**Kick-off: mobile lifter for turning picture tubes**

Our plant engineering group serves several halls where large colour picture tubes are tested and repaired. Two people now lift and turn each tube. One operator should do it with a hand-pushed, battery-powered lifter that grips the screen, lifts the tube and turns it over. We will build ten a year, and line fitters will maintain them.

- **Load:** 60 kg rated, centred 250 mm from the turning axis; 200 N m of turning moment.
- **Largest tube:** screen 710 x 480 mm, depth 510 mm, about 40 kg. Screens are domed to a radius of 1 m or flatter.
- **Motion:** lift 100 mm/s, turn 10 degrees/s. Face-down tubes are taken with the glass 500 mm above the floor. Face-up tubes are handed over with the glass at up to 1,550 mm.
- **Benches:** closed in front down to the floor. The tube's 710 mm side runs from the operator's left to right, with its near edge up to 60 mm behind the bench front. Under a face-down screen, the middle 300 mm is open across and 100 mm deep.
- **Grip:** at least twice the rated load in every position, as EN 13155 asks. Neither a stop nor lost drive power may drop a tube. A weakening grip must give warning, and one slip of the hand must not release the load.
- **Supply:** 24 V on board, 400 W continuous for both powered movements together, 80 tubes a shift, 230 V charging overnight.
- **Size without a tube:** 750 mm wide, 1,750 mm long and 2,150 mm high when travelling. Empty mass 180 kg.
- **Handling:** smooth, level indoor floors. One person pushes with no more than 150 N at 1.1 m height. That push must not tip the raised, loaded machine if the wheels are blocked.
- **Cost:** 14,000 euros each for material, bought units and shop hours, with tooling spread over the first ten.

Processes and suppliers are open.

## Design

**What the load asks for**

With the screen upright, 60 kg at 250 mm needs 0.59 kN x 0.25 m = 147 N m. The brief's 200 N m leaves a margin. I estimate carriage and head at 35 kg, so the lift carries 95 kg, or 0.94 kN with the guides' friction.

**1. Balance the load from behind**

Straddle legs would carry the load directly, but closed benches leave them no room. The wheels therefore stay outside the bench, and the machine is its own counterweight. The plate's centre is 474 mm ahead of the front axle, so the rated load tips with 0.59 x 0.474 = 280 N m.

The two batteries weigh 19 kg and stand over the castors, 834 mm behind the axle, where they give 155 N m. In the pump box they would give only 89 N m. The whole machine restores an estimated 545 N m. A longer chassis would balance better, but this one already restores nearly twice the load's moment.

**2. One plate on an arm along the turning axis**

The arm runs forward on the axis, so only arm and plate enter the bench. The plate's centre is 320 mm from the hub flange: half a tube with its band, 240 mm, plus 80 mm for the bench edge. The arm's back lies 70 mm from the glass.

At 65 kPa below ambient, a 240 mm plate pulls 0.045 m² x 65 kPa = 2.9 kN.

- Sliding, at a friction of 0.5: 1.45 / 0.6 = 2.4 times the load.
- Rocking over the pads: 2.9 kN x 95 mm = 275 N m against 0.59 kN x 200 mm = 118 N m, or 2.3 times.
- With the plate tilted downwards, the load also pulls away from it. At worst, sliding falls to 1.45 / (0.6 x 1.12) = 2.2 and rocking to 275 / 130 = 2.1.
- A 200 mm plate would reach only 1.7 against sliding. Two 160 mm plates side by side would not fit the 300 mm opening.

Twelve polyurethane pads carry the glass. The free lip stands 16 mm high and the pads 10 mm. On a 1 m dome the glass falls away 3.3 mm from the pads' inner edges to the rim, so the lip still touches first. The pads then bear on those inner edges, only 88 x cos 15° = 85 mm out, and with the plate tilted rocking falls to 2.9 x 85 / (0.59 x 217) = 1.9.

The arm is a 40 x 80 mm aluminium bar. Across its thin side the load gives 0.6 kN x 320 mm / 21,300 mm³ = 9 MPa before holes.

**3. Turn through a worm that holds by itself**

A planetary drive alone would hang the tube on its brake. A single-start worm of module 3 on 38 mm has a lead angle of 4.5 degrees and locks itself; the motor brake is a second hold.

The 120 W motor gives 0.38 N m x 30 x 0.78 x 60 x 0.42 = 224 N m at the head. Speed is 3,000 / 30 / 60 = 1.67 rpm, or 10 degrees/s. At 200 N m the worm's thrust is 200 / 0.09 m = 2.2 kN, which taper roller bearings take. A crossed roller ring, 80 x 165 x 22 mm, carries the overhanging arm.

The worm set is bought, since cutting ten wheels a year does not pay. Ten M5 screws at 7 kN hold the hub to the wheel by friction: 70 kN x 0.12 x 48.5 mm = 400 N m. That only equals the drive's peak, at an assumed friction; if the joint slips, a dowel in a slot takes the rest, and a second dowel backs it up.

**4. One column, one hanging ball screw**

A telescopic mast would be lower, but a single column with 1,375 mm of stroke ends at 1,930 mm and needs no second stage.

Lifting takes 0.94 kN x 0.1 m/s = 94 W. A trapezoidal screw at 0.35 efficiency would ask for 270 W, and with turning that breaks the 400 W limit. A 20 x 10 ball screw needs 0.94 kN x 10 mm / (2π x 0.9) = 1.7 N m; the 200 W gear motor is rated 3 N m. A ball screw runs back, so a 1 N m brake sits on the motor, where the load pulls with 0.3 N m.

The motor current is limited to 8.5 A, which gives 1.3 kN. Less the carriage, 0.95 kN reaches the plate. The machine tips at 545 / 0.474 = 1.15 kN, so the lift cannot pull it over.

The screw hangs from a bearing on a ring load cell. The cell stops raising above 70 kg and tells the release circuit when the tube is set down.

**5. A mast that guides and resists twist**

A welded steel mast would need a 1.6 m rail seat machined after welding. I choose an own extrusion in 6063-T6, 120 x 150 mm: a channel in front for the screw and slide, and a closed box behind against twist. Only the rail's seat is milled along it. It needs its own die.

Two ball carriages, 124 mm apart, share about 355 N m. That is 2.9 kN each, and a load held out to one side adds 147 N m / 124 mm = 1.2 kN sideways. Each is rated 17.8 kN.

The mast stands between 10 mm steel cheeks on a 12 mm foot plate. Twelve M8 screws and two dowels let the mast lift off whole.

**6. Chassis and parking**

Box-section legs and rails carry an 8 mm deck. The front wheels are 125 mm, each on a shoulder bolt between two cheeks. One hexagon rod locks both castors by foot. The push bars, 25 x 4 mm in S355, see 400 N x 449 mm / 1,206 mm³ = 150 MPa.

**7. Keep hold, release on purpose**

A 2 l tank, a check valve and a bistable valve keep the vacuum when drives stop. Below 65 kPa of vacuum, beacon and buzzer warn, and raising and turning are barred. Release needs two guarded buttons 325 mm apart, held for a second, with the load set down. The stop button cuts the power to drives and brakes, so the brakes close, but leaves the vacuum on.

**8. Leads and hoses**

One conduit spans from cabinet to mast, and a second hangs in a U to the head. They carry power, signals and the vacuum hose. A rotary fitting on the turning axis passes the vacuum into the hub.

**Making, at ten a year**

- Chassis: sawn box section and laser-cut plate, welded; axle holes are finished in line afterwards. Bushes and castor sockets are turned.
- Cabinet, tray and strap: laser-cut sheet, bent where needed.
- Mast: extruded, sawn, milled and drilled.
- Slide, housing, arm and head plate: milled 6061-T6. Hub, flanges and suction plate: turned.
- Mast cap and brake hoods: PA12, printed without moulds.
- Bought: motors, brakes, worm set, screw, guides, bearings, wheels, vacuum parts, controllers and batteries.

**Assembly**

1. Weld and coat the chassis; fit wheels, castors, cabinet and brake rod.
2. Bolt on the foot with the lift motor and lower coupling half.
3. Screw the rail into the mast. Run in slide, screw and top plate together, then fit lower block, cover strip and brushes.
4. Lower the mast over its dowels and turn the screw until the coupling drops in.
5. Build the turning unit on the bench and screw it to the carriage.
6. Add arm, pump box, batteries and door; test with a dummy load.

For service, plugged holes reach the coupling, grease nipples and the mast's switches. Without power, and with the mast cap off, a hexagon key in the screw's top winds the load down.

**Check against the brief**

- Rated load, lift: met, 0.94 kN needed and 1.3 kN available.
- Turning moment: met by calculation, 224 N m at an assumed worm efficiency of 0.42. The 400 N m peak puts 400 / (60 x 0.42) = 16 N m on a gearbox rated 9 N m; unless its supplier allows that peak, the current limit must come down or a stronger gearbox go in. To be tested.
- Speeds: met by the ratios, 100 mm/s and 10 degrees/s.
- Power: met, (8.5 + 7 + 0.8) A x 24 V = 391 W with both brakes held open and the lift at its current limit. The rated load needs only 8.5 x 0.94 / 1.3 = 6.1 A there, or 334 W in all.
- 80 tubes a shift: to be tested. The batteries hold 28 Ah x 24 V = 670 Wh for movements, pump and controls.
- Glass heights: met, 462 mm face down and 1,713 mm face up, where the limit switches act.
- Bench access and screen size: met, with 80 mm from flange to tube edge and a 250 mm lip in the 300 mm opening.
- Dome: to be tested on a 1 m screen.
- Grip: 2.1 at worst on a flat screen by calculation, but missed at 1.9 on a 1 m dome; the vacuum switch has to be set above 65 kPa. Friction on glass to be tested.
- Hold, warning and release: to be tested.
- Width, length, height: met at 653 (with a castor swung out), 1,553 and 1,930 mm.
- Mass: estimated at 140 to 160 kg; to be weighed.
- Tipping push: (545 - 280) / 1.1 = 240 N by estimate; to be tested.
- Pushing effort: to be tested.
- Overnight charging: to be tested; 28 Ah at 4 A takes at least 7 hours.
- Cost: not costed; material, bought units, shop hours and a tenth of the mast's die have to be priced against the 14,000 euros. Welded box section, the bought worm set and mould-free parts serve it.

Two points stay open. Fully raised with the rated load, the machine tips at an estimated 6.5 degrees, against 15 lowered, so loads travel lowered. On level floors that is enough for the push with blocked wheels, but a stop harder than 9.81 x tan 6.5° = 1.1 m/s² tips the raised machine, and nothing in the model keeps a raised load from travelling. It needs such a guard or more counterweight, and how abrupt a stop it stands has to be tested.

The second is that a held tube turns only in a band of heights. The neck sweeps 50 + 510 = 560 mm from the axis, and a struck neck can make the tube implode. Turning therefore has to wait until the axis is above 500 + 560 + 100 = 1,160 mm, the last 100 mm being clearance, since a domed screen's supports stand higher than its lowest glass. A proximity switch in the mast sees the 196 mm slide while the axis is between 1,164 and 1,360 mm, and only then can a held tube turn; a broken lead bars it too. For a higher hand-over the tube is turned first and raised afterwards. Lowering stays free, so the operator must watch a neck that hangs down. No device guards it yet; lowering needs its own limit for face-up tubes.

At taller benches the switch can free the turn too early. That need is missed: the clearance there has to be worked out, and the model has no guard for it.

design.py (build123d, millimetres) builds the pieces and their assembly, and ends with product, the parts list, where each made piece names the folder of its shop programs. Part 1 of 5:

FILE: design.py
"""Mobile column lifter with a turning vacuum head for picture tubes."""
import math
from collections import namedtuple

from build123d import *


UP, DOWN, RIGHT, LEFT, BACK, FRONT = (0, 0, 1), (0, 0, -1), (1, 0, 0), (-1, 0, 0), (0, 1, 0), (0, -1, 0)
ORIGIN, SIDES = (0, 0, 0), (-1, 1)
STANDING = (Align.CENTER, Align.CENTER, Align.MIN)

# ---------------------------------------------------------------- standards
STEEL = "mild steel S235"
STRONG_STEEL = "structural steel S355"
CARBON_STEEL = "steel C45"
SHEET_STEEL = "steel DC01"
ALLOY_STEEL = "alloy steel 42CrMo4"
STAINLESS = "stainless steel 304"
FREE_STAINLESS = "stainless steel 303"
ALU = "aluminium 6061-T6"
PROFILE = "aluminium 6063-T6"
G18 = 9.73  # pipe thread G1/8, ISO 228
PITCH = {3: 0.5, 4: 0.7, 5: 0.8, 6: 1, 8: 1.25, 10: 1.5, 12: 1.75, G18: 0.907}
CLEARANCE = {3: 3.4, 4: 4.5, 5: 5.5, 6: 6.6, 8: 9, 10: 11, 12: 13.5}  # ISO 273
CAP_HEAD = {3: (5.5, 2.5), 4: (7, 3), 5: (8.5, 4), 6: (10, 5), 8: (13, 6), 10: (16, 8)}  # ISO 4762: head, key
BUTTON_HEAD = {4: (7.6, 2.2, 2.5), 5: (9.5, 2.75, 3), 6: (10.5, 3.3, 4), 8: (14, 4.4, 5)}  # ISO 7380: head, height, key
HEX_HEAD = {8: (13, 5.3), 12: (18, 7.5)}  # ISO 4017: flats, height
SUNK_HEAD = 2.24  # ISO 10642: head over thread
KEY = 5  # DIN 6885 key on a 14 shaft
KEY_L = 16
KEY_SEAT = 3
KEYWAY_TOP = 9.3
DRIVE_D = 14
PANEL_D, PANEL_HOLE = 22, 22.3  # IEC 60947-5 panel devices
FIT, TIGHT, K5 = 0.04, 0.02, 0.01  # play of a spigot, grip of a dowel, grip of a bearing's journal
RING_BORE, RING_CORD, RING_SEAT = 9, 2, 1.5  # O-rings of the vacuum passage, ISO 3601
PASSAGE, LEAD_IN = 6, 0.5
EDGE_BREAK = 0.3  # brushed onto the cut edges of sheets that are too large for the tumbler
SHIM = 0.5  # nominal; 0.1 to 1 is chosen at assembly
M6_NUT = (6, 10, 5.2)  # ISO 4032: thread, flats, height

# Holes of one size: their mouths, the way they run, and the head room (diameter, depth) of a sunk screw.
Holes = namedtuple("Holes", "kind spots way d depth through pitch head", defaults=(True, None, None))
# A turned shape from z = 0 up: (diameter, length) steps outside and inside, grooves (diameter, z, width), edge break.
Turned = namedtuple("Turned", "outside inside grooves edge", defaults=((), (), LEAD_IN))


def plain(spots, way, d, depth, through=True):
    return Holes("plain", spots, way, d, depth, through)


def tapped(spots, way, m, depth, through=False, pitch=None):
    return Holes("tapped", spots, way, m, depth, through, pitch or PITCH[m])


def reamed(spots, way, d, depth, through=False):
    return Holes("reamed", spots, way, d, depth, through)


def countersunk(spots, way, m, depth):
    return Holes("countersunk", spots, way, CLEARANCE[m], depth, head=(SUNK_HEAD * m, 0))


def counterbored(spots, way, m, depth, sink):
    return Holes("counterbored", spots, way, CLEARANCE[m], depth, head=(CAP_HEAD[m][0] + 1.5, sink))


def pilot(holes):
    """Diameter and depth of the drill that goes before a tap or a reamer."""
    if holes.kind == "tapped":
        return round(holes.d - holes.pitch, 1), holes.depth + 2 * holes.pitch
    return round(holes.d) - (0.25 if holes.d > 13 else 0.15), holes.depth + 1


def circle_of(d, count, z, start=0):
    turns = [math.radians(start + 360 * k / count) for k in range(count)]
    return [(d / 2 * math.cos(a), d / 2 * math.sin(a), z) for a in turns]


def corners(x, y, z):
    return [(i * x, j * y, z) for i in SIDES for j in SIDES]


def both_sides(half):
    """An outline from its right half."""
    return [*half, *[(-x, *rest) for x, *rest in reversed(half)]]


# ---------------------------------------------------------------- bought units
# Bore circlip, DIN 472
CIRCLIP_T = 1.2  # ring thickness
CIRCLIP_LUG = 5.4  # height of the lugs, across the ring
CIRCLIP_B = 3.2  # ring's width opposite the gap
CIRCLIP_HOLE = 2.5  # plier holes
CIRCLIP_GROOVE = 33.7  # groove diameter
CIRCLIP_GAP = 6.6  # gap between the lugs, fitted

# Grease nipple, DIN 71412 A
NIPPLE_D = 6  # thread, major diameter
NIPPLE_DEEP = 5.5  # length of the thread
NIPPLE_AF = 7  # hexagon, across flats
NIPPLE_BODY = 3  # height of the hexagon
NIPPLE_ANGLE = 0  # the head's lean from the thread's axis
NIPPLE_Z = 3  # height at which the head's axis leaves the thread's
NIPPLE_OUT = 0  # along the head's axis to its foot
NIPPLE_HEAD = 6.5  # diameter of the head's bead, which the coupler grips

# Polyurethane front wheel
WHEEL_D = 125  # diameter over the tread
WHEEL_W = 40  # tread width
WHEEL_HUB = 50  # hub length over the bearings' inner rings, between the fork's cheeks
WHEEL_BORE = 15  # bearings' bore, for the axle
WHEEL_SEAT = 35  # bearings' outside diameter
WHEEL_WIDE = 11  # width of one bearing
WHEEL_BOSS = 45  # hub diameter
WHEEL_RIM = 105  # diameter under the tread
WHEEL_WALL = 5.6  # thickness of web, ribs and rim
WHEEL_RIBS = 6  # ribs a side

# Spring-applied motor brake
BRAKE_OD = 56  # coil body's diameter
BRAKE_L = 29  # length from the mounting face
BRAKE_PCD = 48  # circle of the three mounting screws
BRAKE_HOLE = 3.2  # hole for a mounting screw
BRAKE_SLEEVE = 5.5  # diameter of the spacer sleeves round the screws
BRAKE_FLANGE = 0  # thickness of the steel flange on z = 0; 0 if the disc rubs on the machine's own face
BRAKE_DISC = 5  # friction disc's thickness
BRAKE_PLATE = 3  # armature plate's thickness
BRAKE_GAP = 0.15  # air gap when braked
BRAKE_BORE = 8  # hub's bore, H7
BRAKE_KEY = 2  # keyway's width
BRAKE_KH = 1  # keyway's depth in the hub
BRAKE_HUB = 14  # hub's outer diameter
BRAKE_HL = 10  # hub's length
BRAKE_WIRE = 1.3  # lead's outer diameter

# Taper roller bearing 30204
TAPER_BORE = 20  # bore
TAPER_OD = 47  # outside diameter
TAPER_T = 15.25  # width in all, back to back
TAPER_B = 14  # width of the inner ring
TAPER_CW = 12  # width of the outer ring
TAPER_RI = 1  # inner ring: corner radius at the back, smallest
TAPER_RO = 1.0  # outer ring: corner radius at the back, smallest
TAPER_ROLLER = 6.3  # roller diameter, middle
TAPER_N = 14  # rollers
TAPER_ANGLE = 13.134  # outer raceway from the axis
TAPER_LEAN = 11.067  # roller axis from the shaft's axis
TAPER_APEX = -77.809  # height where the cones meet
TAPER_S = 87.262  # from there to the roller's middle

# Profile rail and flanged ball carriage, size 20 of ISO 12090-1
GUIDE_RAIL_W, GUIDE_RAIL_H, GUIDE_WAIST = 20, 17.5, 14.6
GUIDE_PITCH, GUIDE_END, GUIDE_SINK = 60, 20, 8.5  # the rail's screws
GUIDE_H, GUIDE_GAP = 30, 4.6  # from the rail's underside to the carriage's top and bottom
GUIDE_W, GUIDE_BODY, GUIDE_FLANGE = 63, 42, 10
GUIDE_L, GUIDE_STEEL = 77.5, 50.5  # length with and without the end caps
GUIDE_SCREWS = (26.5, 20)

# ---------------------------------------------------------------- chassis
# Legs and side rails of box section, and the deck on them
WIDTH, TRACK, GROUND_GAP = 550, 500, 22
TUBE_WALL, CROSS_WALL, TUBE_R = 2.5, 3, 6
LEG_W = 50
LEG_H = 80
LEG_Y = 60
LEG_L = 370
RAIL_H, RAIL_L, RAIL_CAP_T = 50, 440, 3
RAIL_Z = GROUND_GAP + LEG_H
DECK_Y, DECK_L, DECK_T = 272, 628, 8
DECK_Z = RAIL_Z + RAIL_H
DECK_TOP = DECK_Z + DECK_T
RAIL_Y = DECK_Y + RAIL_CAP_T + RAIL_L / 2
DECK_WINDOW, DECK_WINDOWS = (172, 270), [(s * 128, 465) for s in SIDES]  # lightening holes under the tray

# Wheel forks and their shoulder bolts
AXLE_Y, AXLE_Z = -36, WHEEL_D / 2
FORK_NOSE = 32
FORK_TAIL = 150
FORK_OUTER_T = 4
FORK_INNER_T = 12
FORK_PLAY, PACKER_L = 1.5, AXLE_Y + FORK_TAIL - LEG_Y  # a packer under the outer cheek gives the wheel its end play
FORK_OUTLINE = [(-FORK_NOSE, GROUND_GAP - AXLE_Z, 8), (FORK_TAIL, GROUND_GAP - AXLE_Z, 4), (FORK_TAIL, RAIL_Z - AXLE_Z, 4),
                (-FORK_NOSE, RAIL_Z - AXLE_Z, 28)]
AXLE_M = 10
AXLE_PITCH = 1.25
AXLE_THREAD = FORK_INNER_T
AXLE_FLATS = 22
AXLE_HEAD = 8
AXLE_SHANK = LEG_W + FORK_PLAY + FORK_OUTER_T + 0.4  # the shoulder seats before the head
AXLE = Turned([(AXLE_M, AXLE_THREAD), (WHEEL_BORE - TIGHT, AXLE_SHANK), (25, AXLE_HEAD)], grooves=[(8.2, AXLE_THREAD - 2, 2)])
OUTER_FORK_HOLES = [reamed([(0, 0, FORK_OUTER_T)], DOWN, WHEEL_BORE, FORK_OUTER_T, True)]
INNER_FORK_HOLES = [tapped([(0, 0, FORK_INNER_T)], DOWN, AXLE_M, FORK_INNER_T, True, AXLE_PITCH)]

# Cross member under the mast
CROSS_W, CROSS_H = 100, 50
CROSS_L = TRACK - LEG_W - 2 * FORK_INNER_T
FOOT_Z = GROUND_GAP + CROSS_H
FOOT_BOLTS = (90, 30)
BUSH_D = 25  # threaded bushes keep the foot bolts from crushing the tube
BUSH_THREAD = tapped([(0, 0, CROSS_H)], DOWN, 12, 26)
FOOT_BUSH = Turned([(BUSH_D - 0.3, CROSS_H)], [(pilot(BUSH_THREAD)[0], CROSS_H)])
CROSS_HOLES = [plain(corners(*FOOT_BOLTS, CROSS_H / 2), DOWN, BUSH_D, CROSS_H), plain([(0, 0, -CROSS_H / 2)], UP, 6, CROSS_WALL)]

# Central-locking castors under the cabinet, worked by one hexagon rod
CASTOR_X = 215
CASTOR_Y = 815
CASTOR_TRAIL = 40
CASTOR_W = 32
STEM_D = 32
STEM_L = 52
CAM_D = 18
CAM_Z = 37
ROD_Z = DECK_Z + CAM_Z
SOCKET_D, SOCKET_SPIGOT = 48, 40  # welded on the deck's upper face only; the castor's collar bears on the lower
SOCKET_BORE = STEM_D + 0.2  # the weld draws the bore in; the set screw takes up what play is left
CASTOR_SOCKET = Turned([(SOCKET_SPIGOT - 0.3, DECK_T), (SOCKET_D, STEM_L + 2 - DECK_T)], [(SOCKET_BORE, STEM_L + 2)])
SOCKET_SCREW = tapped([(0, SOCKET_D / 2, CAM_Z)], FRONT, 8, 10, True)
SOCKET_HOLES = [plain([(SOCKET_D / 2, 0, CAM_Z)], LEFT, CAM_D, SOCKET_D), SOCKET_SCREW]

# Brake rod and its pedal. A foot's 700 N against the end stop gives 395 MPa in the rod, which is of tempered bar.
ROD_FLATS = 12
ROD_FROM = -240
ROD_TO = 310
ROD_PIN = 4
ROD_PIN_X = CASTOR_X - SOCKET_D / 2 - ROD_PIN / 2 - 0.5
ROD_HOLES = [reamed([(s * ROD_PIN_X, 0, ROD_FLATS / 2) for s in SIDES], DOWN, ROD_PIN - TIGHT, ROD_FLATS, True)]
PEDAL_HUB_D = 28
PEDAL_HUB_L = 30
PEDAL_T = 10
PEDAL_FLATS = 12.1
PEDAL_HUB = Turned([(PEDAL_HUB_D, PEDAL_HUB_L)], [(ROD_FLATS, PEDAL_HUB_L)])
PEDAL_SCREW = tapped([(0, -PEDAL_HUB_D / 2, PEDAL_HUB_L / 2)], BACK, 6, 9, True)
PEDAL_OUTLINE = [(2, 0), (28, 0), (52, 14, 10), (52, 70, 16), (2, 70, 16)]

# ---------------------------------------------------------------- tray, box and batteries
# Tray and its clamp bars
SHEET, BEND_R = 2, 2
TRAY_W = 494
TRAY_L = 340
LIP_W = 380
LIP_H = 52
RELIEF = 2.5
TRAY_TOP = DECK_TOP + SHEET
CLAMP_X = 236
CLAMP_W = 20
CLAMP_H = 10
CLAMP_L = 190
CLAMP_SPAN = 160
CLAMP_HOLES = [plain([(0, s * CLAMP_SPAN / 2, CLAMP_H / 2) for s in SIDES], DOWN, CLEARANCE[8], CLAMP_H)]
CLAMP_BOLTS = [(x, RAIL_Y + y) for x, y, _ in corners(CLAMP_X, CLAMP_SPAN / 2, 0)]
TRAY_BOLTS = [(s * 205, 296) for s in SIDES]

# Box
BOX_W = 346
BOX_L = 316
BOX_H = 162
BOX_WALL = 3
BOX_Y = 440
LID_H = 16
LID_HOLE = (-153, 118)
BOX_FLOOR = TRAY_TOP + BOX_WALL

# The two main batteries are the counterweight: they stand in the cabinet over the castors, on cradles and under a strap
BATTERY_W = 166  # 12 V 28 Ah
BATTERY_L = 175
BATTERY_H = 125
BATTERY_Y = 798
BATTERY_POLES, POLE_H = [(s * 62, 68) for s in SIDES], 12
POLE_THREADS = tapped([(x, y, BATTERY_H + POLE_H) for x, y in BATTERY_POLES], DOWN, 5, 8, True)
POLES = [(s * BATTERY_W / 2 + x, y) for s in SIDES for x, y in BATTERY_POLES]
POLE_FUSE_H, BATTERY_PLAY = 10, 0.5
CRADLE_H, CRADLE_T, CRADLE_EAR = 44, 4, 8
CRADLE_HALF = BATTERY_L / 2 + BATTERY_PLAY
CRADLE_OUTLINE = both_sides([(CRADLE_HALF + CRADLE_EAR, 0), (CRADLE_HALF + CRADLE_EAR, CRADLE_H + 12, 2), (CRADLE_HALF + 2, CRADLE_H + 12),
                             (CRADLE_HALF, CRADLE_H + CRADLE_EAR), (CRADLE_HALF, CRADLE_H)])
CRADLES = [s * BATTERY_W / 2 + k * 55 for s in SIDES for k in SIDES]
BATTERY_Z = DECK_TOP + CRADLE_H
STRAP_W, STRAP_FOOT, STRAP_Y = 26, 30, 775
FOAM_L, FOAM_T = 300, 9  # the pad under the strap is squeezed by a third
STRAP_H = CRADLE_H + BATTERY_H + 2 * FOAM_T / 3
STRAP_HALF = BATTERY_W + SHEET / 2 + BATTERY_PLAY
STRAP_BOLTS = [(s * (STRAP_HALF + 18), STRAP_Y) for s in SIDES]

# ---------------------------------------------------------------- cabinet
# Shell
CABINET_Y = 620
CABINET_D = 278
CABINET_H = 488
CABINET_RETURN = 28
PANEL_T = 3  # the top bears 200 N on the joystick's knob at 143 MPa
CABINET_TOP = DECK_TOP + CABINET_H + PANEL_T
SOLE_FROM, SOLE_TO, SOLE_W = 50, 228, 34  # flanges by which the side walls stand on the deck
CABINET_BOLTS = [(s * (WIDTH / 2 - 20), CABINET_Y + y) for s in SIDES for y in (SOLE_FROM + 20, SOLE_TO - 12)]
# Holes in the side rails clear the tips of the deck's bolts
RAIL_HOLES = [plain([(x - TRACK / 2, s * (y - RAIL_Y), RAIL_H / 2) for x, y in (CLAMP_BOLTS[-1], CABINET_BOLTS[-2]) for s in SIDES], DOWN,
                    CLEARANCE[8], TUBE_WALL)]

# Push bars. 400 N on one of them, 1100 above the floor, gives 150 MPa.
BAR_D = 25
BAR_WALL = 4
BAR_L = 1175
BAR_Y = 645
BAR_X = WIDTH / 2 - SHEET - BAR_D / 2
BAR_SCREWS = (70, 430)
BAR_HOLES = [plain([(BAR_D / 2, 0, z) for z in BAR_SCREWS], LEFT, CLEARANCE[6], BAR_D)]

# Rear door with vents
DOOR_W, DOOR_H, DOOR_T = 540, 480, 1.5
DOOR_SCREWS = [(s * (WIDTH / 2 - 17), k * 210) for s in SIDES for k in (-1, 0, 1)]
VENT_L = 90
VENT_W = 5
VENT_PITCH = 14
VENT_Z = 170
CLINCH_HOLE = 6.4

# Controls on the top
LEVER_AT = (-157, 750)
KEY_AT = (-48, 665)
METER_AT = (176, 690)
OUTLET_AT = (-140, 862)
RESET_AT = (-206, 730)
RELEASE_AT = [(-240, 730), (85, 730)]  # a hand each, over the 260 of ISO 13851 apart; the right one is behind the mast
STOP_AT = (95, 850)  # behind the mast
LEVER_M = 32
METER_D = 52
CONDUIT_M = 25
GLAND_M, GLAND_THREAD = 25, 9
GROMMET_HOLE = 25
LEVER_PIVOT, LEVER_SEAT = 22, 48
STEM_THREAD = tapped([(0, 0, LEVER_SEAT - LEVER_PIVOT)], DOWN, 10, 17, True)
LEVER_ROD = Turned([(10, 14), (15, 127), (10, 14)], grooves=[(7.7, 10.85, 3.15), (7.7, 141, 3.15)], edge=1)
GLAND_AT = (LID_HOLE[0], 572)

# Fused IEC 60320 C14 inlet in the left wall
INLET_AT = (770, 385)
INLET_CUT = (27.5, 32)
INLET_BEHIND = 24
INLET_TAB_L = 8
INLET_PINS = [(-7, 3), (7, 3), (0, 7)]

# Earth studs of shell, door, gear plate and deck, each on a bare spot
EARTH_L = 16
SHELL_EARTH = (770, 455)
DOOR_EARTH = (200, 60)
PLATE_EARTH = (180, -32)
DECK_EARTH = (-200, 672)

# The gear plate and what it carries, as seen from the door
GEAR_W = 400
GEAR_H = 330
GEAR_T = 5
GEAR_Z = 445
POST_L = 20
GEAR_POSTS = [(-170, 595), (174, 555), (-165, 294), (165, 294)]
LUG_T = 3
Device = namedtuple("Device", "x y span angle", defaults=(0,))
FUSES = [Device(85, 152 - 26 * k, 66) for k in range(4)]  # drives, control, pump, warning
CONTACTOR, MINUS_BAR = Device(-15, 120, 70), Device(-115, 140, 76)
CONTROLLERS = [Device(115, 20, 126), Device(-35, 20, 126)]
CHARGER = Device(85, -90, 166)
SAFETY_RELAY, LOAD_SWITCH = Device(-128, 35, 116, 90), Device(-168, 30, 102, 90)
GEAR_DEVICES = (*FUSES, CONTACTOR, MINUS_BAR, *CONTROLLERS, CHARGER, SAFETY_RELAY, LOAD_SWITCH)
# Cases: width, length, height, terminals
FUSE_CASE = (52, 22, 28, [(-18, 0), (18, 0)])
CONTACTOR_CASE = (54, 46, 52, [(16, 12), (16, -12), (-16, 0)])
MINUS_CASE = (62, 16, 14, [(x, 0) for x in (-22, -11, 0, 11, 22)])
CONTROLLER_CASE = (112, 80, 34, [(-30, 30), (0, 30), (30, 30), (-30, -30), (0, -30), (30, -30)])
CHARGER_CASE = (150, 80, 44, [(-60, 30), (60, 30)])
SAFETY_CASE = (100, 22.5, 90, [(x, 0) for x in (-40, -24, -8, 8, 24, 40)])
LOAD_CASE = (86, 36, 60, [(x, 0) for x in (-30, -10, 10, 30)])
TERMINAL_H, PANEL_DEEP, WIRING_Y = 6, 36, 765

# Interface board
BOARD_AT = (-90, -85)
BOARD_W = 140
BOARD_H = 90
BOARD_T = 1.6
BOARD_POST = 8
BOARD_HOLES = [(x, y) for x in (-65, 0, 65) for y in (-38, 38)]
BOARD_PLUGS = {name: (x, 36) for name, x in (("supply", -48), ("drives", -19), ("panel", 16), ("head", 45))}

# What the box holds; their screws pass through box and tray into the deck
PUMP, TANK = Device(30, 385, 84, -90), Device(30, 515, 136, -90)
RESERVE, PUMP_RELAY = Device(-70, 315, 116), Device(100, 315, 46)
RESERVE_CASE, RELAY_CASE = (100, 50, 70, [(30, 12)]), (30, 30, 40, [(-7, 0), (7, 0)])
TANK_D, TANK_L, TANK_SWITCH = 110, 230, 35
TANK_Z, TANK_PORTS, PORT_L, PUMP_PORT = TANK_D / 2 + 6, (-14, 14), 15, 96
PUMP_MOTOR = (85, 36)  # length, height of its axis

# Cable way under the deck
DECK_GROMMET = (0, 658)
CLIP_D, CLIP_REACH = 18, 17
DECK_CLIPS = [(0, 310), (0, 540)]


def lug_spots(device, z):
    return [(device.x + x, device.y + y, z) for x, y, _ in circle_of(device.span, 2, 0, device.angle)]


def on_deck(spots):
    return [(p[0], p[1] - DECK_Y, DECK_T) for p in spots]


GEAR_SCREWS = tapped([p for device in GEAR_DEVICES for p in lug_spots(device, GEAR_T)], DOWN, 4, GEAR_T, True)
BOARD_POSTS = tapped([(BOARD_AT[0] + x, BOARD_AT[1] + y, GEAR_T) for x, y in BOARD_HOLES], DOWN, 3, GEAR_T, True)
BOX_SPOTS = [p[:2] for device in (PUMP, TANK, RESERVE, PUMP_RELAY) for p in lug_spots(device, 0)]
BOX_SCREWS = tapped(on_deck(BOX_SPOTS), DOWN, 4, DECK_T, True)
DECK_HOLES = [tapped(on_deck(CLAMP_BOLTS + TRAY_BOLTS + STRAP_BOLTS + CABINET_BOLTS), DOWN, 8, DECK_T, True), BOX_SCREWS,
              tapped(on_deck([DECK_EARTH]), DOWN, 6, DECK_T, True),
              tapped(on_deck([(x + CLIP_REACH, y) for x, y in DECK_CLIPS]), DOWN, 4, DECK_T, True)]

# ---------------------------------------------------------------- mast and lift drive
# Height of the turning axis, its stroke from there, and the rated load in kg
HUB_Z = 1500
LIFT_DOWN = 1100
LIFT_UP = 275
PAYLOAD = 60
LOAD_RADIUS = 250  # the rated load's centre, from the turning axis

# Mast
MAST_W = 120
MAST_FRONT, MAST_BACK = -50, 100

# Foot, with a notch that drains the mast
FOOT_W = 210
FOOT_T = 12
FOOT_TAIL_X = 78
DRAIN_W, DRAIN_H = 32, 6
FOOT_OUTLINE = both_sides([(DRAIN_W / 2, MAST_FRONT + DRAIN_H, 3), (DRAIN_W / 2, MAST_FRONT), (FOOT_W / 2, MAST_FRONT, 5),
                           (FOOT_W / 2, CROSS_W / 2, 5), (FOOT_TAIL_X, CROSS_W / 2, 5), (FOOT_TAIL_X, MAST_BACK, 5)])
FOOT_CHEEK_T = 10
FOOT_CHEEK_H = 160
FOOT_CHEEK_W, FOOT_FINGER, FOOT_LEAD_IN = 146, 28, 2
FOOT_CHEEK_Y = MAST_FRONT + FOOT_CHEEK_W / 2
FOOT_RIB_T = 6
FOOT_RIB = [(6, 0), (32, 0), (32, 8), (6, 55), (0, 55), (0, 6)]
FOOT_CHEEK = both_sides([(FOOT_CHEEK_W / 2, 0), (FOOT_CHEEK_W / 2, FOOT_CHEEK_H, 3), (FOOT_CHEEK_W / 2 - FOOT_FINGER, FOOT_CHEEK_H, 3),
                         (FOOT_CHEEK_W / 2 - FOOT_FINGER, 60, 20)])
MAST_Z = FOOT_Z + FOOT_T

# The stroke sets the mast's length. The buffers give 12 before metal meets, and a pair takes 14 J at 3 kN.
SLIDE_L, BUFFER_D, BUFFER_H, BUFFER_M, BUFFER_STUD = 196, 20, 30, 6, 10
BLOCK_T = 30
BLOCK_Z = HUB_Z - LIFT_DOWN - SLIDE_L / 2 - BUFFER_H - BLOCK_T
MAST_TOP = HUB_Z + LIFT_UP + SLIDE_L / 2 + BUFFER_H
MAST_L = MAST_TOP - MAST_Z

# Section of the extrusion: a channel for screw and slide, and behind it a closed box against twist (J = 100 cm4)
MAST_WALL, MAST_LAND = 3, 9  # the lands take the threads
INNER_X, LAND_X = MAST_W / 2 - MAST_WALL, MAST_W / 2 - MAST_LAND
FRONT_LAND, REAR_LAND = -22, 76
WEB_Y, WEB_T = 56, 5
SEAT_X, SEAT_T, SEAT_W, SEAT_DEEP = 14, 10, GUIDE_RAIL_W + 0.2, 1.5  # the rail's seat is milled into a land on the web
SLOT_X, LIP_Y = 44.5, -43.5
PORT_D, PORTS = 4.2, [(s * (MAST_W - MAST_LAND) / 2, y) for y in (93, -27) for s in SIDES]  # screw ports for M5
MAST_SECTION = both_sides([(SEAT_X, WEB_Y - SEAT_DEEP, 0.5), (SEAT_X, WEB_Y, 0.5), (INNER_X, WEB_Y, 3), (INNER_X, FRONT_LAND, 2),
                           (LAND_X, FRONT_LAND, 2), (LAND_X, LIP_Y, 1), (SLOT_X, LIP_Y, 1), (SLOT_X, MAST_FRONT, 1),
                           (MAST_W / 2, MAST_FRONT, 3), (MAST_W / 2, MAST_BACK, 3)])
MAST_CHAMBER = both_sides([(SEAT_X, WEB_Y + SEAT_T, 2), (SEAT_X + 5, WEB_Y + WEB_T, 2), (INNER_X, WEB_Y + WEB_T, 3), (INNER_X, REAR_LAND, 2),
                           (LAND_X, REAR_LAND, 2), (LAND_X, MAST_BACK - MAST_WALL, 2), (9, MAST_BACK - MAST_WALL, 2),
                           (6, MAST_BACK - 2 * MAST_WALL, 2)])
NOTCH_W, NOTCH_H, NOTCH_R, NOTCH_DEEP = 80, 90, 38, MAST_BACK - WEB_Y + 2  # an arch over the motor passes its leads, but no finger
TOP_T = 12

# Guide rail
GUIDE_RAIL_Z, GUIDE_RAIL_L = 288, 1600
GUIDE_RAIL_HOLES = Holes("counterbored", [(0, -GUIDE_RAIL_H, z) for z in range(GUIDE_END, GUIDE_RAIL_L, GUIDE_PITCH)], BACK, 6, GUIDE_RAIL_H,
                         head=(9.5, GUIDE_SINK))
SEAT_THREADS = tapped([(0, WEB_Y, GUIDE_RAIL_Z + z - MAST_Z) for _, _, z in GUIDE_RAIL_HOLES.spots], BACK, 5, SEAT_T, True)

# Cover strip of stock channel, with a vent at its foot, and a brush screwed to each lip of the mast
STRIP_W = 70
STRIP_H = 15
STRIP_T = 2
STRIP_L = MAST_L + TOP_T
STRIP_BACK = MAST_FRONT + STRIP_T
STRIP_SECTION = both_sides([(STRIP_W / 2, 0), (STRIP_W / 2, STRIP_H), (STRIP_W / 2 - STRIP_T, STRIP_H), (STRIP_W / 2 - STRIP_T, STRIP_T)])
STRIP_SCREW_X, STRIP_SCREW_Z, STRIP_VENT_Z, TONGUE_X = 23, 22, 16, 30
STRIP_HOLES = [plain([(s * STRIP_SCREW_X, 0, z) for z in (BLOCK_Z + STRIP_SCREW_Z - MAST_Z, MAST_L + TOP_T / 2) for s in SIDES], BACK,
                     CLEARANCE[5], STRIP_T)]
BRUSH_W, BRUSH_T, BRUSH_EDGE = 12, 2, 4
BRUSH_SCREWS = [z - MAST_Z for z in range(140, 1800, 160)]
BRUSH_THREADS = tapped([(s * (SLOT_X + BRUSH_EDGE), MAST_FRONT, z) for s in SIDES for z in BRUSH_SCREWS], BACK, 4, LIP_Y + 1 - MAST_FRONT, True)

# Holes in the mast for foot, limit switches, lower block and junction box
FOOT_SCREWS = [(s * 60, z) for s in SIDES for z in (35, 85, 135)]
FOOT_CHEEK_HOLES = [countersunk([(y, z, FOOT_CHEEK_T) for y, z in FOOT_SCREWS], DOWN, 8, FOOT_CHEEK_T)]
# Two dowels enter the mast's rear ports 14 before the coupling's teeth meet
FOOT_DOWEL_D, FOOT_DOWEL_L = 5, 40
FOOT_DOWELS = reamed([(x, y, FOOT_T) for x, y in PORTS[:2]], DOWN, FOOT_DOWEL_D - TIGHT, FOOT_T, True)
# The left port is reamed and locates the mast. The right one only clocks it, and its play moves the coupling by about 0.15
FOOT_DOWEL_PLAY, FOOT_DOWEL_DEEP = 0.3, FOOT_DOWEL_L - FOOT_T + 2
MAST_DOWELS = [reamed([(*PORTS[0], 0)], UP, FOOT_DOWEL_D + TIGHT, FOOT_DOWEL_DEEP),
               plain([(*PORTS[1], 0)], UP, FOOT_DOWEL_D + FOOT_DOWEL_PLAY, FOOT_DOWEL_DEEP, False)]
SENSOR_M, SENSOR_L, SENSOR_GAP = 8, 50, 1
LIMIT_X, LIMIT_AHEAD = -38, 12  # the brake stops the rated load in 9
LIMIT_HOLES = tapped([(LIMIT_X, WEB_Y + WEB_T, HUB_Z + s * (stroke + SLIDE_L / 2 - LIMIT_AHEAD) - MAST_Z)
                      for s, stroke in zip(SIDES, (LIFT_DOWN, LIFT_UP))], FRONT, SENSOR_M, WEB_T, True, 1)
# A held tube's neck clears the bench once the turning axis is above CLEAR_Z; from there the slide stands before the height switch
CLEAR_Z = 1160
HEIGHT_HOLE = tapped([(LIMIT_X, WEB_Y + WEB_T, CLEAR_Z + (SLIDE_L + SENSOR_M) / 2 - MAST_Z)], FRONT, SENSOR_M, WEB_T, True, 1)
# Plugged holes: to the coupling and to the grease nipples from the right, to the mast's switches from behind
ACCESS_D = 25
ACCESS_HOLES = [plain([(MAST_W / 2, y, z - MAST_Z) for y, z in ((0, 222), (28, 1000))], LEFT, ACCESS_D, MAST_WALL),
                plain([(x + 2, MAST_BACK, z) for x, _, z in LIMIT_HOLES.spots + HEIGHT_HOLE.spots], FRONT, ACCESS_D, MAST_WALL)]
CELL_WAY = plain([(0, WEB_Y, MAST_L - 7.5)], BACK, 8, SEAT_T)  # for the load cell's lead
BLOCK_SCREWS = [(y, BLOCK_T / 2) for y in (-11, 20)]
MAST_BLOCK_HOLES = [plain([(s * MAST_W / 2, y, BLOCK_Z + z - MAST_Z) for y, z in BLOCK_SCREWS], (-s, 0, 0), CLEARANCE[6], MAST_WALL)
                    for s in SIDES]
JUNCTION = Device(0, 1400, 116, 90)
JUNCTION_W = 130
JUNCTION_H = 100
JUNCTION_D = 56
JUNCTION_OFF = 38
JUNCTION_SCREWS = tapped([(x, MAST_BACK, z - MAST_Z) for x, z, _ in lug_spots(JUNCTION, 0)], FRONT, 4, 2 * MAST_WALL, True)
CONDUIT_D = 28
CONDUIT_BORE = 20
CONDUIT_GRIP = 32
CONDUIT_BEND = 30
JUNCTION_GLANDS, JUNCTION_GLAND_Z = (12, 76), 24
JUNCTION_LID_SCREWS = tapped([(x, JUNCTION_OFF + y, z) for x, y, z in corners(JUNCTION_H / 2 - 7, JUNCTION_W / 2 - 7, JUNCTION_D)], DOWN, 4,
                             8, True)
MAST_HOLES = [*[tapped([(s * MAST_W / 2, FOOT_CHEEK_Y + y, z) for y, z in FOOT_SCREWS], (-s, 0, 0), 8, MAST_LAND, True) for s in SIDES],
              *MAST_BLOCK_HOLES, *ACCESS_HOLES, LIMIT_HOLES, HEIGHT_HOLE, JUNCTION_SCREWS, SEAT_THREADS, CELL_WAY, BRUSH_THREADS,
              tapped([(x, y, MAST_L) for x, y in PORTS], DOWN, 5, 16), *MAST_DOWELS]

# Gear motor, brake and coupling
GEARBOX_W = 64
GEARBOX_H = 98
MOTOR_AXIS = 43
GEARBOX_NECK = 58
SHAFT_OUT = 27
GEARBOX_SCREWS = countersunk(corners(23, 23, 0), UP, 6, FOOT_T)
GEARBOX_THREADS = tapped(GEARBOX_SCREWS.spots, UP, 6, 15, True)
GEARBOX_PILOT = reamed([(0, 0, FOOT_T)], DOWN, 20, FOOT_T, True)
LIFT_MOTOR, LIFT_RATIO = (77, 140), 5  # diameter, length
ROTOR_D = BRAKE_BORE
BRAKE_HOLES = plain(circle_of(BRAKE_PCD, 3, BRAKE_L, 90), DOWN, BRAKE_HOLE, BRAKE_L)
MOTOR_PLUG = (18, 20, 20)
HOOD_WALL, HOOD_PLAY, HOOD_LAP, HOOD_ROOM = 3, 0.2, 16, BRAKE_L + 5  # a hood over each brake bears on the motor's end shield
COUPLING_L, COUPLING_GAP, COUPLING_TEETH, COUPLING_LEAD_IN = 25, 4, 20, 3
COUPLING_WEB = 2  # the rest of the gap takes up the lengths of mast and screw
COUPLING_SCREW = tapped([(-14, 0, COUPLING_L - 6)], RIGHT, 5, 8, True)
COUPLING_Z = MAST_Z + GEARBOX_H + SHAFT_OUT + COUPLING_GAP / 2

# Ball screw, nut and bearings (bore, outside, width)
SCREW_D, SCREW_LEAD, JOURNAL = 20, 10, 15
NUT_D = 36  # DIN 69051-5
NUT_L = 41
NUT_FLANGE = 58
NUT_FLATS = 44
NUT_FLANGE_T = 10
NUT_SPOTS = [p for a in (0, 45, 135) for p in circle_of(47, 2, 0, a)]
NUT_PORT = Vector(circle_of(NUT_FLANGE, 1, 0, 22.5)[0])
NUT_NIPPLE = tapped([NUT_PORT - (0, 0, NUT_FLANGE_T / 2)], -NUT_PORT.normalized(), NIPPLE_D, NIPPLE_DEEP + 2, True)
FOOT_BEARING, TOP_BEARING = (JOURNAL, 32, 9), (JOURNAL, 35, 15.9)  # 6002, 3202
WINDING_KEY = 8  # without power, a hexagon key in the screw's upper end winds the load down against the brake, at 4 N m

# Lower block, which steadies the screw; its screws are tightened with the slide run down, and draw the mast's thin walls onto it
BUFFERS = [(s * 42, 0) for s in SIDES]
BLOCK_X, BLOCK_REAR = INNER_X - 0.3, 30
BLOCK_OUTLINE = both_sides([(TONGUE_X, STRIP_BACK, 2), (TONGUE_X, FRONT_LAND + 2, 7), (BLOCK_X, FRONT_LAND + 2, 2), (BLOCK_X, BLOCK_REAR, 3)])
BLOCK_BORE = 26  # bore above the bearing's seat; the circlip's groove in the seat is to DIN 472
BLOCK_SEAT = 15
CLIP_Z = 2.7
CLIP_SLOT = 1.3
FOOT_BEARING_Z = BLOCK_Z + BLOCK_SEAT - 1 - FOOT_BEARING[2]  # it floats 1 each way
BLOCK_HOLES = [tapped([(x, y, BLOCK_T) for x, y in BUFFERS], DOWN, BUFFER_M, BUFFER_STUD + 2),
               tapped([(s * STRIP_SCREW_X, STRIP_BACK, STRIP_SCREW_Z) for s in SIDES], BACK, 5, 12),
               *[tapped([(s * BLOCK_X, y, z) for y, z in BLOCK_SCREWS], (-s, 0, 0), 6, 15) for s in SIDES]]

# Top plate and bearing holder, from which the screw hangs
HOLDER_D = 64
HOLDER_H = 15
HOLDER_SPIGOT = 44
HOLDER_PILOT = 5
HOLDER_PCD = 53
TOP_BORE = 29
TOP_BEARING_Z = MAST_TOP + HOLDER_PILOT - TOP_BEARING[2]
# The bearing's outer ring slides in the holder and rests on a ring load cell, which so weighs all that the screw carries.
CELL_BORE, CELL_H, CELL_FLOAT = 24, 10, 0.3
CELL_SLOT, CELL_SLOT_Z = 7, 8  # the lead's way out of the holder
HOLDER = Turned([(HOLDER_SPIGOT, CELL_H), (HOLDER_D, HOLDER_H), (HOLDER_SPIGOT - FIT, HOLDER_PILOT)],
                [(TOP_BORE, HOLDER_H + HOLDER_PILOT - TOP_BEARING[2]), (TOP_BEARING[1] + TIGHT, CELL_H + TOP_BEARING[2])])
HOLDER_HOLES = [tapped(circle_of(HOLDER_PCD, 3, CELL_H, -90), UP, 5, HOLDER_H, True)]
TOP_FRONT = MAST_FRONT + STRIP_H + 2
TOP_OUTLINE = both_sides([(TONGUE_X, STRIP_BACK, 2), (TONGUE_X, TOP_FRONT, 7), (MAST_W / 2, TOP_FRONT, 3), (MAST_W / 2, MAST_BACK, 3)])
TOP_CORNER_HOLES = plain([(x, y, TOP_T) for x, y in PORTS], DOWN, CLEARANCE[5], TOP_T)
TOP_CENTRE_HOLES = plain([(x, y, TOP_T) for x, y, _ in HOLDER_HOLES[0].spots], DOWN, CLEARANCE[5], TOP_T)
TOP_BUFFER_HOLES = tapped([(x, y, 0) for x, y in BUFFERS], UP, BUFFER_M, TOP_T, True)
CAP_SCREW_Y = (MAST_FRONT + MAST_BACK) / 2
TOP_EDGE_HOLES = [tapped([(s * STRIP_SCREW_X, STRIP_BACK, TOP_T / 2) for s in SIDES], BACK, 5, 12),
                  *[tapped([(s * MAST_W / 2, CAP_SCREW_Y, TOP_T / 2)], (-s, 0, 0), 4, 9) for s in SIDES]]
SPACER_L, LOCK_NUT_H = 8, 6
SPACER = Turned([(21, SPACER_L)], [(JOURNAL + 0.25, SPACER_L)], edge=0.3)
SCREW_Z, LOCK_NUT_Z = COUPLING_Z + COUPLING_GAP / 2, MAST_TOP + HOLDER_PILOT + SPACER_L
THREAD_Z = FOOT_BEARING_Z + FOOT_BEARING[2]
BALL_SCREW = Turned([(DRIVE_D, COUPLING_L), (JOURNAL + K5, THREAD_Z - SCREW_Z - COUPLING_L), (SCREW_D, TOP_BEARING_Z - THREAD_Z),
                     (JOURNAL, LOCK_NUT_Z + LOCK_NUT_H + 2 - TOP_BEARING_Z)])

# Mast cap
CAP_H = 70
CAP_WALL = 2.5
CAP_PLAY = 0.5
CAP_TOP = 1930
CAP_FRONT = MAST_FRONT - 3  # it covers the strip's screws and the brushes' ends

# ---------------------------------------------------------------- carriage
# Slide: its wings meet the buffers and pass the limit switches
SLIDE_X = 36
SLIDE_WING_X = 52
SLIDE_WING_Y = -10
SLIDE_FRONT = TOP_FRONT
SLIDE_SEAT = WEB_Y - GUIDE_H
SLIDE_REAR = SLIDE_SEAT + 2  # shoulders beside the ball carriages
SLIDE_BORE, NUT_SEAT = 24, NUT_L + 1
SLIDE_POCKET = (HOLDER_SPIGOT + 2, 8)  # room for the bearing holder while the buffers give

# Two ball carriages on the rail. The rated load's 355 N m put 2.9 kN on each, a sixth of their rating.
GUIDE_Z = 62
GUIDE_THREADS = tapped([(x, SLIDE_SEAT, s * GUIDE_Z + z) for s in SIDES for x, z, _ in corners(*GUIDE_SCREWS, 0)], FRONT, 5, 12)
GUIDE_NIPPLE = tapped([(GUIDE_BODY / 2, 7 - GUIDE_H, (GUIDE_L + GUIDE_STEEL) / 4)], LEFT, NIPPLE_D, NIPPLE_DEEP + 2, True)

# Cheeks that reach through the mast's slots, and the adapter plate on them
CHEEK_T = 6
CHEEK_H = 112
CHEEK_REAR = SLIDE_WING_Y - 1
CHEEK_SCREW_Y = -22
CHEEK_SCREWS = (-42, -14, 14, 42)
CHEEK_X = SLIDE_X + SHIM
CHEEK_THREADS = [tapped([(s * SLIDE_X, CHEEK_SCREW_Y, z) for z in CHEEK_SCREWS], (-s, 0, 0), 8, 16) for s in SIDES]
NUT_THREADS = tapped([(x, y, -SLIDE_L / 2) for x, y, _ in NUT_SPOTS], UP, 6, 12)
ADAPTER_W = 190
ADAPTER_H = 130
ADAPTER_T = 10
ADAPTER_Y = -58
ADAPTER_SCREWS = (80, 50)
ADAPTER_WINDOW = (30, 64)
CHEEK_HOLES = plain([(z, CHEEK_SCREW_Y - ADAPTER_Y, 0) for z in CHEEK_SCREWS], UP, CLEARANCE[8], CHEEK_T)

# Bracket and loop of the conduit
BRACKET_T = 3
BRACKET_FROM = 70
BRACKET_TO = 235
BRACKET_H = 64
BRACKET_SHELF = 68
BRACKET_SCREWS = [(82, s * 16) for s in SIDES]
ADAPTER_HOLES = [tapped([(x, y, ADAPTER_T) for x, y in BRACKET_SCREWS], DOWN, 6, ADAPTER_T, True)]
LOOP_X, LOOP_Y = 205, 40  # the hose loop's gland on the bracket
LOOP_LOW, LOOP_R = 762, 90

# ---------------------------------------------------------------- turning unit: z runs forward from the housing's back
HEAD_ANGLE, TURN_FROM, TURN_TO = 17, -135, 220
HOUSING_Y = ADAPTER_Y - ADAPTER_T

# A bought worm set: hardened and ground worm, throated bronze wheel, lead angle 4.5 degrees, which locks itself.
# Its flanks bear about 155 MPa at the rated load and 255 at the drive's peak. The housing is packed with gear grease
MODULE = 3  # axial
TEETH = 60
PRESSURE_ANGLE = 20
BACKLASH = 0.3
WORM_D = 38
TURN_RATIO = 30
GEAR_R = MODULE * TEETH / 2
WORM_LEAD = math.pi * MODULE
WORM_Y, WORM_Z = -GEAR_R - WORM_D / 2, 56
WORM_ROOT, WORM_TIP = WORM_D - 2.5 * MODULE, WORM_D + 2 * MODULE
WORM_GROOVE = WORM_LEAD / 2 - 2.5 * MODULE * math.tan(math.radians(PRESSURE_ANGLE))

# Housing and slewing bearing
HOUSING_H = 92
HOUSING_FLAT = 106
HOUSING_CORNER = 44
HOUSING_EDGE = 0.5
WORM_BOX_X = 80
WORM_BOX_Y = -144
HOUSING_OUTLINE = both_sides([(WORM_BOX_X, WORM_BOX_Y, 1), (WORM_BOX_X, WORM_BOX_X - HOUSING_FLAT - HOUSING_CORNER + 2, 11),
                              (HOUSING_FLAT, 2 - HOUSING_CORNER, 6), (HOUSING_FLAT, HOUSING_CORNER, 6), (HOUSING_CORNER, HOUSING_FLAT, 6)])
SLEW_BORE = 80  # crossed roller ring 80 x 165 x 22
SLEW_D = 165
SLEW_W = 22
SLEW_TRACK = 124
SLEW_INNER_PCD = 97
SLEW_OUTER_PCD = 148
SLEW_SCREWS = 10
SLEW_Z = 16
SLEW_RELIEF = 134
SLEW_GAP = 1
CAVITY_D = 194
CAVITY_Z = 36
CENTRE_HOLE = 36
CHANNEL_W = 14.5
CHANNEL_H = 12.5
HOUSING_ROOMS = Turned([(2 * HOUSING_FLAT, HOUSING_H)],
                       [(CENTRE_HOLE, SLEW_Z - SLEW_GAP), (SLEW_RELIEF, SLEW_GAP), (SLEW_D, CAVITY_Z - SLEW_Z),
                        (CAVITY_D, HOUSING_H - CAVITY_Z)])
SLEW_OUTER_HOLES = Holes("counterbored", circle_of(SLEW_OUTER_PCD, SLEW_SCREWS, SLEW_W), DOWN, 5.5, SLEW_W, head=(9.5, 5.4))
SLEW_INNER_HOLES = tapped(circle_of(SLEW_INNER_PCD, SLEW_SCREWS, SLEW_W), DOWN, 5, SLEW_W, True)

# Worm and the sleeve that keys it to the gear motor
WORM_HALF = 28
WORM_SHOULDER = 45
WORM_JOURNAL = 16
WORM_END = 21
WORM = Turned([(TAPER_BORE + K5, WORM_JOURNAL), (27, WORM_SHOULDER - WORM_HALF), (WORM_TIP, 2 * WORM_HALF), (27, WORM_SHOULDER - WORM_HALF),
               (TAPER_BORE + K5, WORM_JOURNAL), (DRIVE_D - TIGHT, WORM_END)])
WORM_MIDDLE = WORM_SHOULDER + WORM_JOURNAL
WORM_KEY_Z = 2 * WORM_MIDDLE + WORM_END / 2
SLEEVE_D, SLEEVE_L = 30, 42
WORM_SLEEVE = Turned([(SLEEVE_D, SLEEVE_L)], [(DRIVE_D, SLEEVE_L)])
SLEEVE_SCREW = tapped([(-SLEEVE_D / 2, 0, WORM_END / 2)], RIGHT, 5, 10, True)

# Cap and motor flange; a shim under the cap's spigot sets the worm's bearings
CAP_SPIGOT = WORM_BOX_X - WORM_SHOULDER - TAPER_T
END_D = 70
END_T = 8
MOTOR_FLANGE_T = 30
MOTOR_PILOT = 40
MOTOR_SCREW = 28
GEAR_FLANGE_T = 8
PLANET_L = 73
TURN_MOTOR = (63, 115)
WORM_CAP_L = CAP_SPIGOT - SHIM + END_T
WORM_CAP = Turned([(TAPER_OD - FIT, CAP_SPIGOT - SHIM), (END_D - 2, END_T)], [(MOTOR_PILOT, 6), (0, WORM_CAP_L - 6)])
WORM_CAP_HOLES = [plain(circle_of(58, 4, WORM_CAP_L, 45), DOWN, CLEARANCE[5], END_T)]
MOTOR_FLANGE = Turned([(TAPER_OD - FIT, CAP_SPIGOT), (92, MOTOR_FLANGE_T)], [(MOTOR_PILOT, CAP_SPIGOT + MOTOR_FLANGE_T)])
MOTOR_FLANGE_HOLES = [plain(corners(MOTOR_SCREW, MOTOR_SCREW, CAP_SPIGOT + MOTOR_FLANGE_T), DOWN, CLEARANCE[5], MOTOR_FLANGE_T)]

# Head plate, screwed on from behind
PLATE_FLATS = 404
PLATE_T = 12
PLATE_R = 25
PLATE_EDGE, PLATE_BREAK = 1, 0.5  # chamfers of the back, and of the front and the pocket
PLATE_SPOTS = [p for p in circle_of(210, 8, 0, 22.5) if p[1] > -HOUSING_CORNER]
PLATE_DOWELS = [(0, 101.5), (-101.5, 0)]
PLATE_POCKET = (232, 384, 8)  # a ring in the back saves weight ahead of the axle: diameters, depth
PIN_D = 4
PIN_L = 16
PIN_DEEP = 7
DOWEL_D = 6
DOWEL_L = 20
PLATE_HOLES = [tapped(PLATE_SPOTS, UP, 5, 8.2), reamed([(x, y, 0) for x, y in PLATE_DOWELS], UP, PIN_D + TIGHT, PIN_DEEP + 1)]

# Holes in the housing
VALVE_PLATE_SCREWS = [(-22, 95), (-62, 77)]
END_SWITCHES = [tapped([(0, HOUSING_FLAT, 74)], FRONT, SENSOR_M, 10, True, 1), tapped([(HOUSING_FLAT, 0, 84)], LEFT, SENSOR_M, 10, True, 1)]
WORM_NIPPLE = tapped([(0, WORM_BOX_Y, WORM_Z)], BACK, NIPPLE_D, WORM_Y - TAPER_OD / 2 - WORM_BOX_Y + 1, True)
PLATE_SCREWS = counterbored(PLATE_SPOTS, UP, 5, HOUSING_H, HOUSING_H - 23)
HOUSING_FRONT_HOLES = [tapped(circle_of(SLEW_OUTER_PCD, SLEW_SCREWS, SLEW_Z), DOWN, 5, 10),
                       reamed([(x, y, HOUSING_H) for x, y in PLATE_DOWELS], DOWN, PIN_D - TIGHT, PIN_L - PIN_DEEP)]
HOUSING_BACK_HOLES = [tapped(corners(*ADAPTER_SCREWS, 0), UP, 10, 18), tapped([(x, y, 0) for x, y in VALVE_PLATE_SCREWS], UP, 6, 15)]
HOUSING_END_HOLES = [tapped([(s * WORM_BOX_X, WORM_Y + y, WORM_Z + x) for x, y, _ in holes[0].spots], (-s, 0, 0), 5, 14)
                     for s, holes in zip(SIDES, (WORM_CAP_HOLES, MOTOR_FLANGE_HOLES))]

# Worm wheel
GEAR_PILOT = 4
GEAR_BOSS = 6
GEAR_FACE = 24
GEAR_BORE = 60
GEAR_RECESS = 140
GEAR_WEB = 20
BOSS_D = 114
GEAR_Z0 = SLEW_Z + SLEW_W - GEAR_PILOT
GEAR_L = GEAR_PILOT + GEAR_BOSS + GEAR_FACE
WORM_WHEEL = Turned([(SLEW_BORE - TIGHT, GEAR_PILOT), (BOSS_D, GEAR_BOSS), (2 * GEAR_R + 3 * MODULE, GEAR_FACE)],
                    [(GEAR_BORE, GEAR_WEB), (GEAR_RECESS, GEAR_L - GEAR_WEB)])
DOG_CIRCLE, DOWEL_ANGLE = 156, 18
WORM_WHEEL_HOLES = [plain(circle_of(SLEW_INNER_PCD, SLEW_SCREWS, GEAR_WEB), DOWN, CLEARANCE[5], GEAR_WEB - GEAR_PILOT),
                    reamed(circle_of(SLEW_INNER_PCD, 2, GEAR_WEB, DOWEL_ANGLE), DOWN, DOWEL_D - TIGHT, DOWEL_L / 2),
                    reamed(circle_of(DOG_CIRCLE, 1, GEAR_L, 90 - TURN_TO), DOWN, PIN_D - TIGHT, PIN_DEEP)]

# Hub, with the vacuum passage on its axis
HUB_Z0 = 44
HUB_D = 190
HUB_RIM = 16
HUB_PILOT = 80
HUB_PILOT_H = 3
FLANGE_Z = HOUSING_H + PLATE_T + 2
SEAL_CORD = 3
PLATE_BORE = HUB_D + 0.4
HUB_SEAT, HUB_FACE = GEAR_Z0 + GEAR_WEB - HUB_Z0, FLANGE_Z - HUB_Z0
SEAL_ROOT, SEAL_Z = 185.2, HOUSING_H + PLATE_T / 2
RING_D = RING_BORE + 2 * RING_CORD

HUB = Turned([(30, HUB_SEAT - 6), (GEAR_BORE - FIT, 6), (BOSS_D, HUB_FACE - HUB_RIM - HUB_SEAT), (HUB_D, HUB_RIM),
              (HUB_PILOT - FIT, HUB_PILOT_H - 0.1)],
             [(PASSAGE, HUB_FACE + HUB_PILOT_H - RING_SEAT), (RING_D, RING_SEAT - 0.1)], [(SEAL_ROOT, SEAL_Z - HUB_Z0 - 2, 4)])
HUB_PORT = tapped([(0, 0, 0)], UP, G18, 8)
FLANGE_D, FLANGE_T, FLANGE_PCD = 205, 16, 170
HUB_SCREWS = counterbored(circle_of(SLEW_INNER_PCD, SLEW_SCREWS, HUB_FACE), DOWN, 5, HUB_FACE - HUB_SEAT, 28)
HUB_FRONT_HOLES = [HUB_SCREWS, tapped(circle_of(FLANGE_PCD, 6, HUB_FACE, 30), DOWN, 8, HUB_RIM, True)]
# The spigot alone centres the hub on the wheel, and ten screws at 7 kN carry 400 N m at a friction of 0.12. One dowel clocks it
# in a radial slot; the other stands free in a drilled hole, and holds the load if the first should shear
CLOCK_SLOT = (DOWEL_D + 2, DOWEL_D + FIT, DOWEL_L / 2 + 1)  # length, width, depth
SPARE_PLAY = 0.4
HUB_SLOT_AT, HUB_SPARE_AT = circle_of(SLEW_INNER_PCD, 2, HUB_SEAT, DOWEL_ANGLE)
HUB_BACK_HOLES = [plain([HUB_SPARE_AT], UP, DOWEL_D + SPARE_PLAY, DOWEL_L / 2 + 1, False),
                  reamed(circle_of(DOG_CIRCLE, 1, HUB_FACE - HUB_RIM, -TURN_FROM), UP, PIN_D - TIGHT, PIN_DEEP)]
CLOCK_AT = (70, 0)  # a dowel clocks the flange on the hub
HUB_CLOCK = reamed([(*CLOCK_AT, HUB_FACE)], DOWN, DOWEL_D - TIGHT, DOWEL_L / 2)
UNION_FLATS, UNION_D, UNION_L = 17, 16, 26  # a socket passes over the union's body; its elbow is plugged in afterwards
UNION_AXIS, STEM_IN = HUB_Z0 - 5, 12
ELBOW_AXIS = 15
ELBOW_REACH = 24
HOSE_D = 8

# ---------------------------------------------------------------- arm and suction plate
# Arm and hub flange
ARM_W = 40
ARM_H = 80
ARM_L = 385
ARM_EDGE = 1
ARM_OUTLINE = both_sides([(ARM_H / 2 - ARM_EDGE, 0), (ARM_H / 2, ARM_EDGE), (ARM_H / 2, ARM_L - ARM_EDGE), (ARM_H / 2 - ARM_EDGE, ARM_L)])
ARM_PORT = 50
CUP_AT = 320
ARM_Z = FLANGE_Z + FLANGE_T
ARM_SCREWS, ARM_DOWELS = (10, 28), [(0, s * 15) for s in SIDES]  # from behind the flange
HUB_FLANGE = Turned([(FLANGE_D, FLANGE_T)], [(HUB_PILOT, HUB_PILOT_H), (PASSAGE, FLANGE_T - HUB_PILOT_H - RING_SEAT), (RING_D, RING_SEAT)],
                    edge=1)
FLANGE_SCREWS = countersunk(circle_of(FLANGE_PCD, 6, FLANGE_T, 30), DOWN, 8, FLANGE_T)
FLANGE_ARM_SCREWS = countersunk(corners(*ARM_SCREWS, HUB_PILOT_H), UP, 8, FLANGE_T - HUB_PILOT_H)
FLANGE_SLOT_AT = (*CLOCK_AT, 0)  # the pilot alone centres the flange, so the hub's dowel stands in a radial slot
FLANGE_DOWELS = reamed([(x, y, FLANGE_T) for x, y in ARM_DOWELS], DOWN, DOWEL_D + TIGHT, FLANGE_T - HUB_PILOT_H, True)

# Suction plate and its seat on the arm. At the 65 kPa under which lifting is barred it pulls 2.9 kN: 2.4 times the rated load
# against sliding, at a friction of 0.5, and 2.3 times its 118 N m against rocking over the ring of pads.
CUP_D = 240
CUP_BOSS = 165
CUP_BOSS_T = 9
CUP_RIM_T = 13
CUP_PILOT = 24
CUP_PILOT_H = 4
CUP_SCREWS = (35, 26)
CUP_FACE, CUP_SEAT = CUP_PILOT_H + CUP_BOSS_T + CUP_RIM_T, CUP_PILOT_H + 0.5
ARM_CUP_SCREWS = counterbored([(-ARM_W / 2, y, CUP_AT + z) for z, y, _ in corners(*CUP_SCREWS, 0)], RIGHT, 8, ARM_W, 12)
ARM_CLOCK = reamed([(ARM_W / 2, 0, CUP_AT - CUP_SCREWS[0])], LEFT, DOWEL_D - TIGHT, DOWEL_L / 2)
CUP_CLOCK = reamed([(CUP_SCREWS[0], 0, CUP_PILOT_H)], UP, DOWEL_D + TIGHT, DOWEL_L / 2 + 1)
ARM_ELBOW = tapped([(0, -ARM_H / 2, ARM_PORT)], BACK, G18, 8)
ARM_HOLES = [tapped(corners(*ARM_SCREWS, 0), UP, 8, 20), reamed([(x, y, 0) for x, y in ARM_DOWELS], UP, DOWEL_D - TIGHT, DOWEL_L / 2),
             plain([(0, 0, 0)], UP, PASSAGE, ARM_PORT + PASSAGE, False), plain(ARM_ELBOW.spots, BACK, PASSAGE - 1, ARM_H / 2, False),
             ARM_ELBOW]
SUCTION_PLATE = Turned([(CUP_PILOT - FIT, CUP_PILOT_H), (CUP_BOSS, CUP_BOSS_T), (CUP_D, CUP_RIM_T)], edge=1)
LIP_CIRCLE = 228
LIP_GROOVE = 8
LIP_DEEP = 5
GLASS_GAP = 8
# The lip is drawn as the glass bends it down. Free, it stands 16 high at the plate's rim, and so meets the glass 5 before the pads do,
# and 2.7 before them on a screen as round as R 1000
LIP_FREE, LIP_FLARE, LIP_PRESS = 16, 5, 1.6
PADS = 12
PAD_CIRCLE = 196
PAD_D = 20
PAD_STUD = 6
CUP_ELBOW = tapped([(0, -ARM_H / 2 - ELBOW_AXIS, CUP_PILOT_H)], UP, G18, 8)
PAD_HOLES = tapped(circle_of(PAD_CIRCLE, PADS, CUP_FACE, 90), DOWN, 6, PAD_STUD + 1.5)
CUP_BACK_HOLES = [tapped(corners(*CUP_SCREWS, CUP_PILOT_H), UP, 8, 14), plain(CUP_ELBOW.spots, UP, PASSAGE, CUP_FACE - CUP_PILOT_H),
                  CUP_ELBOW]
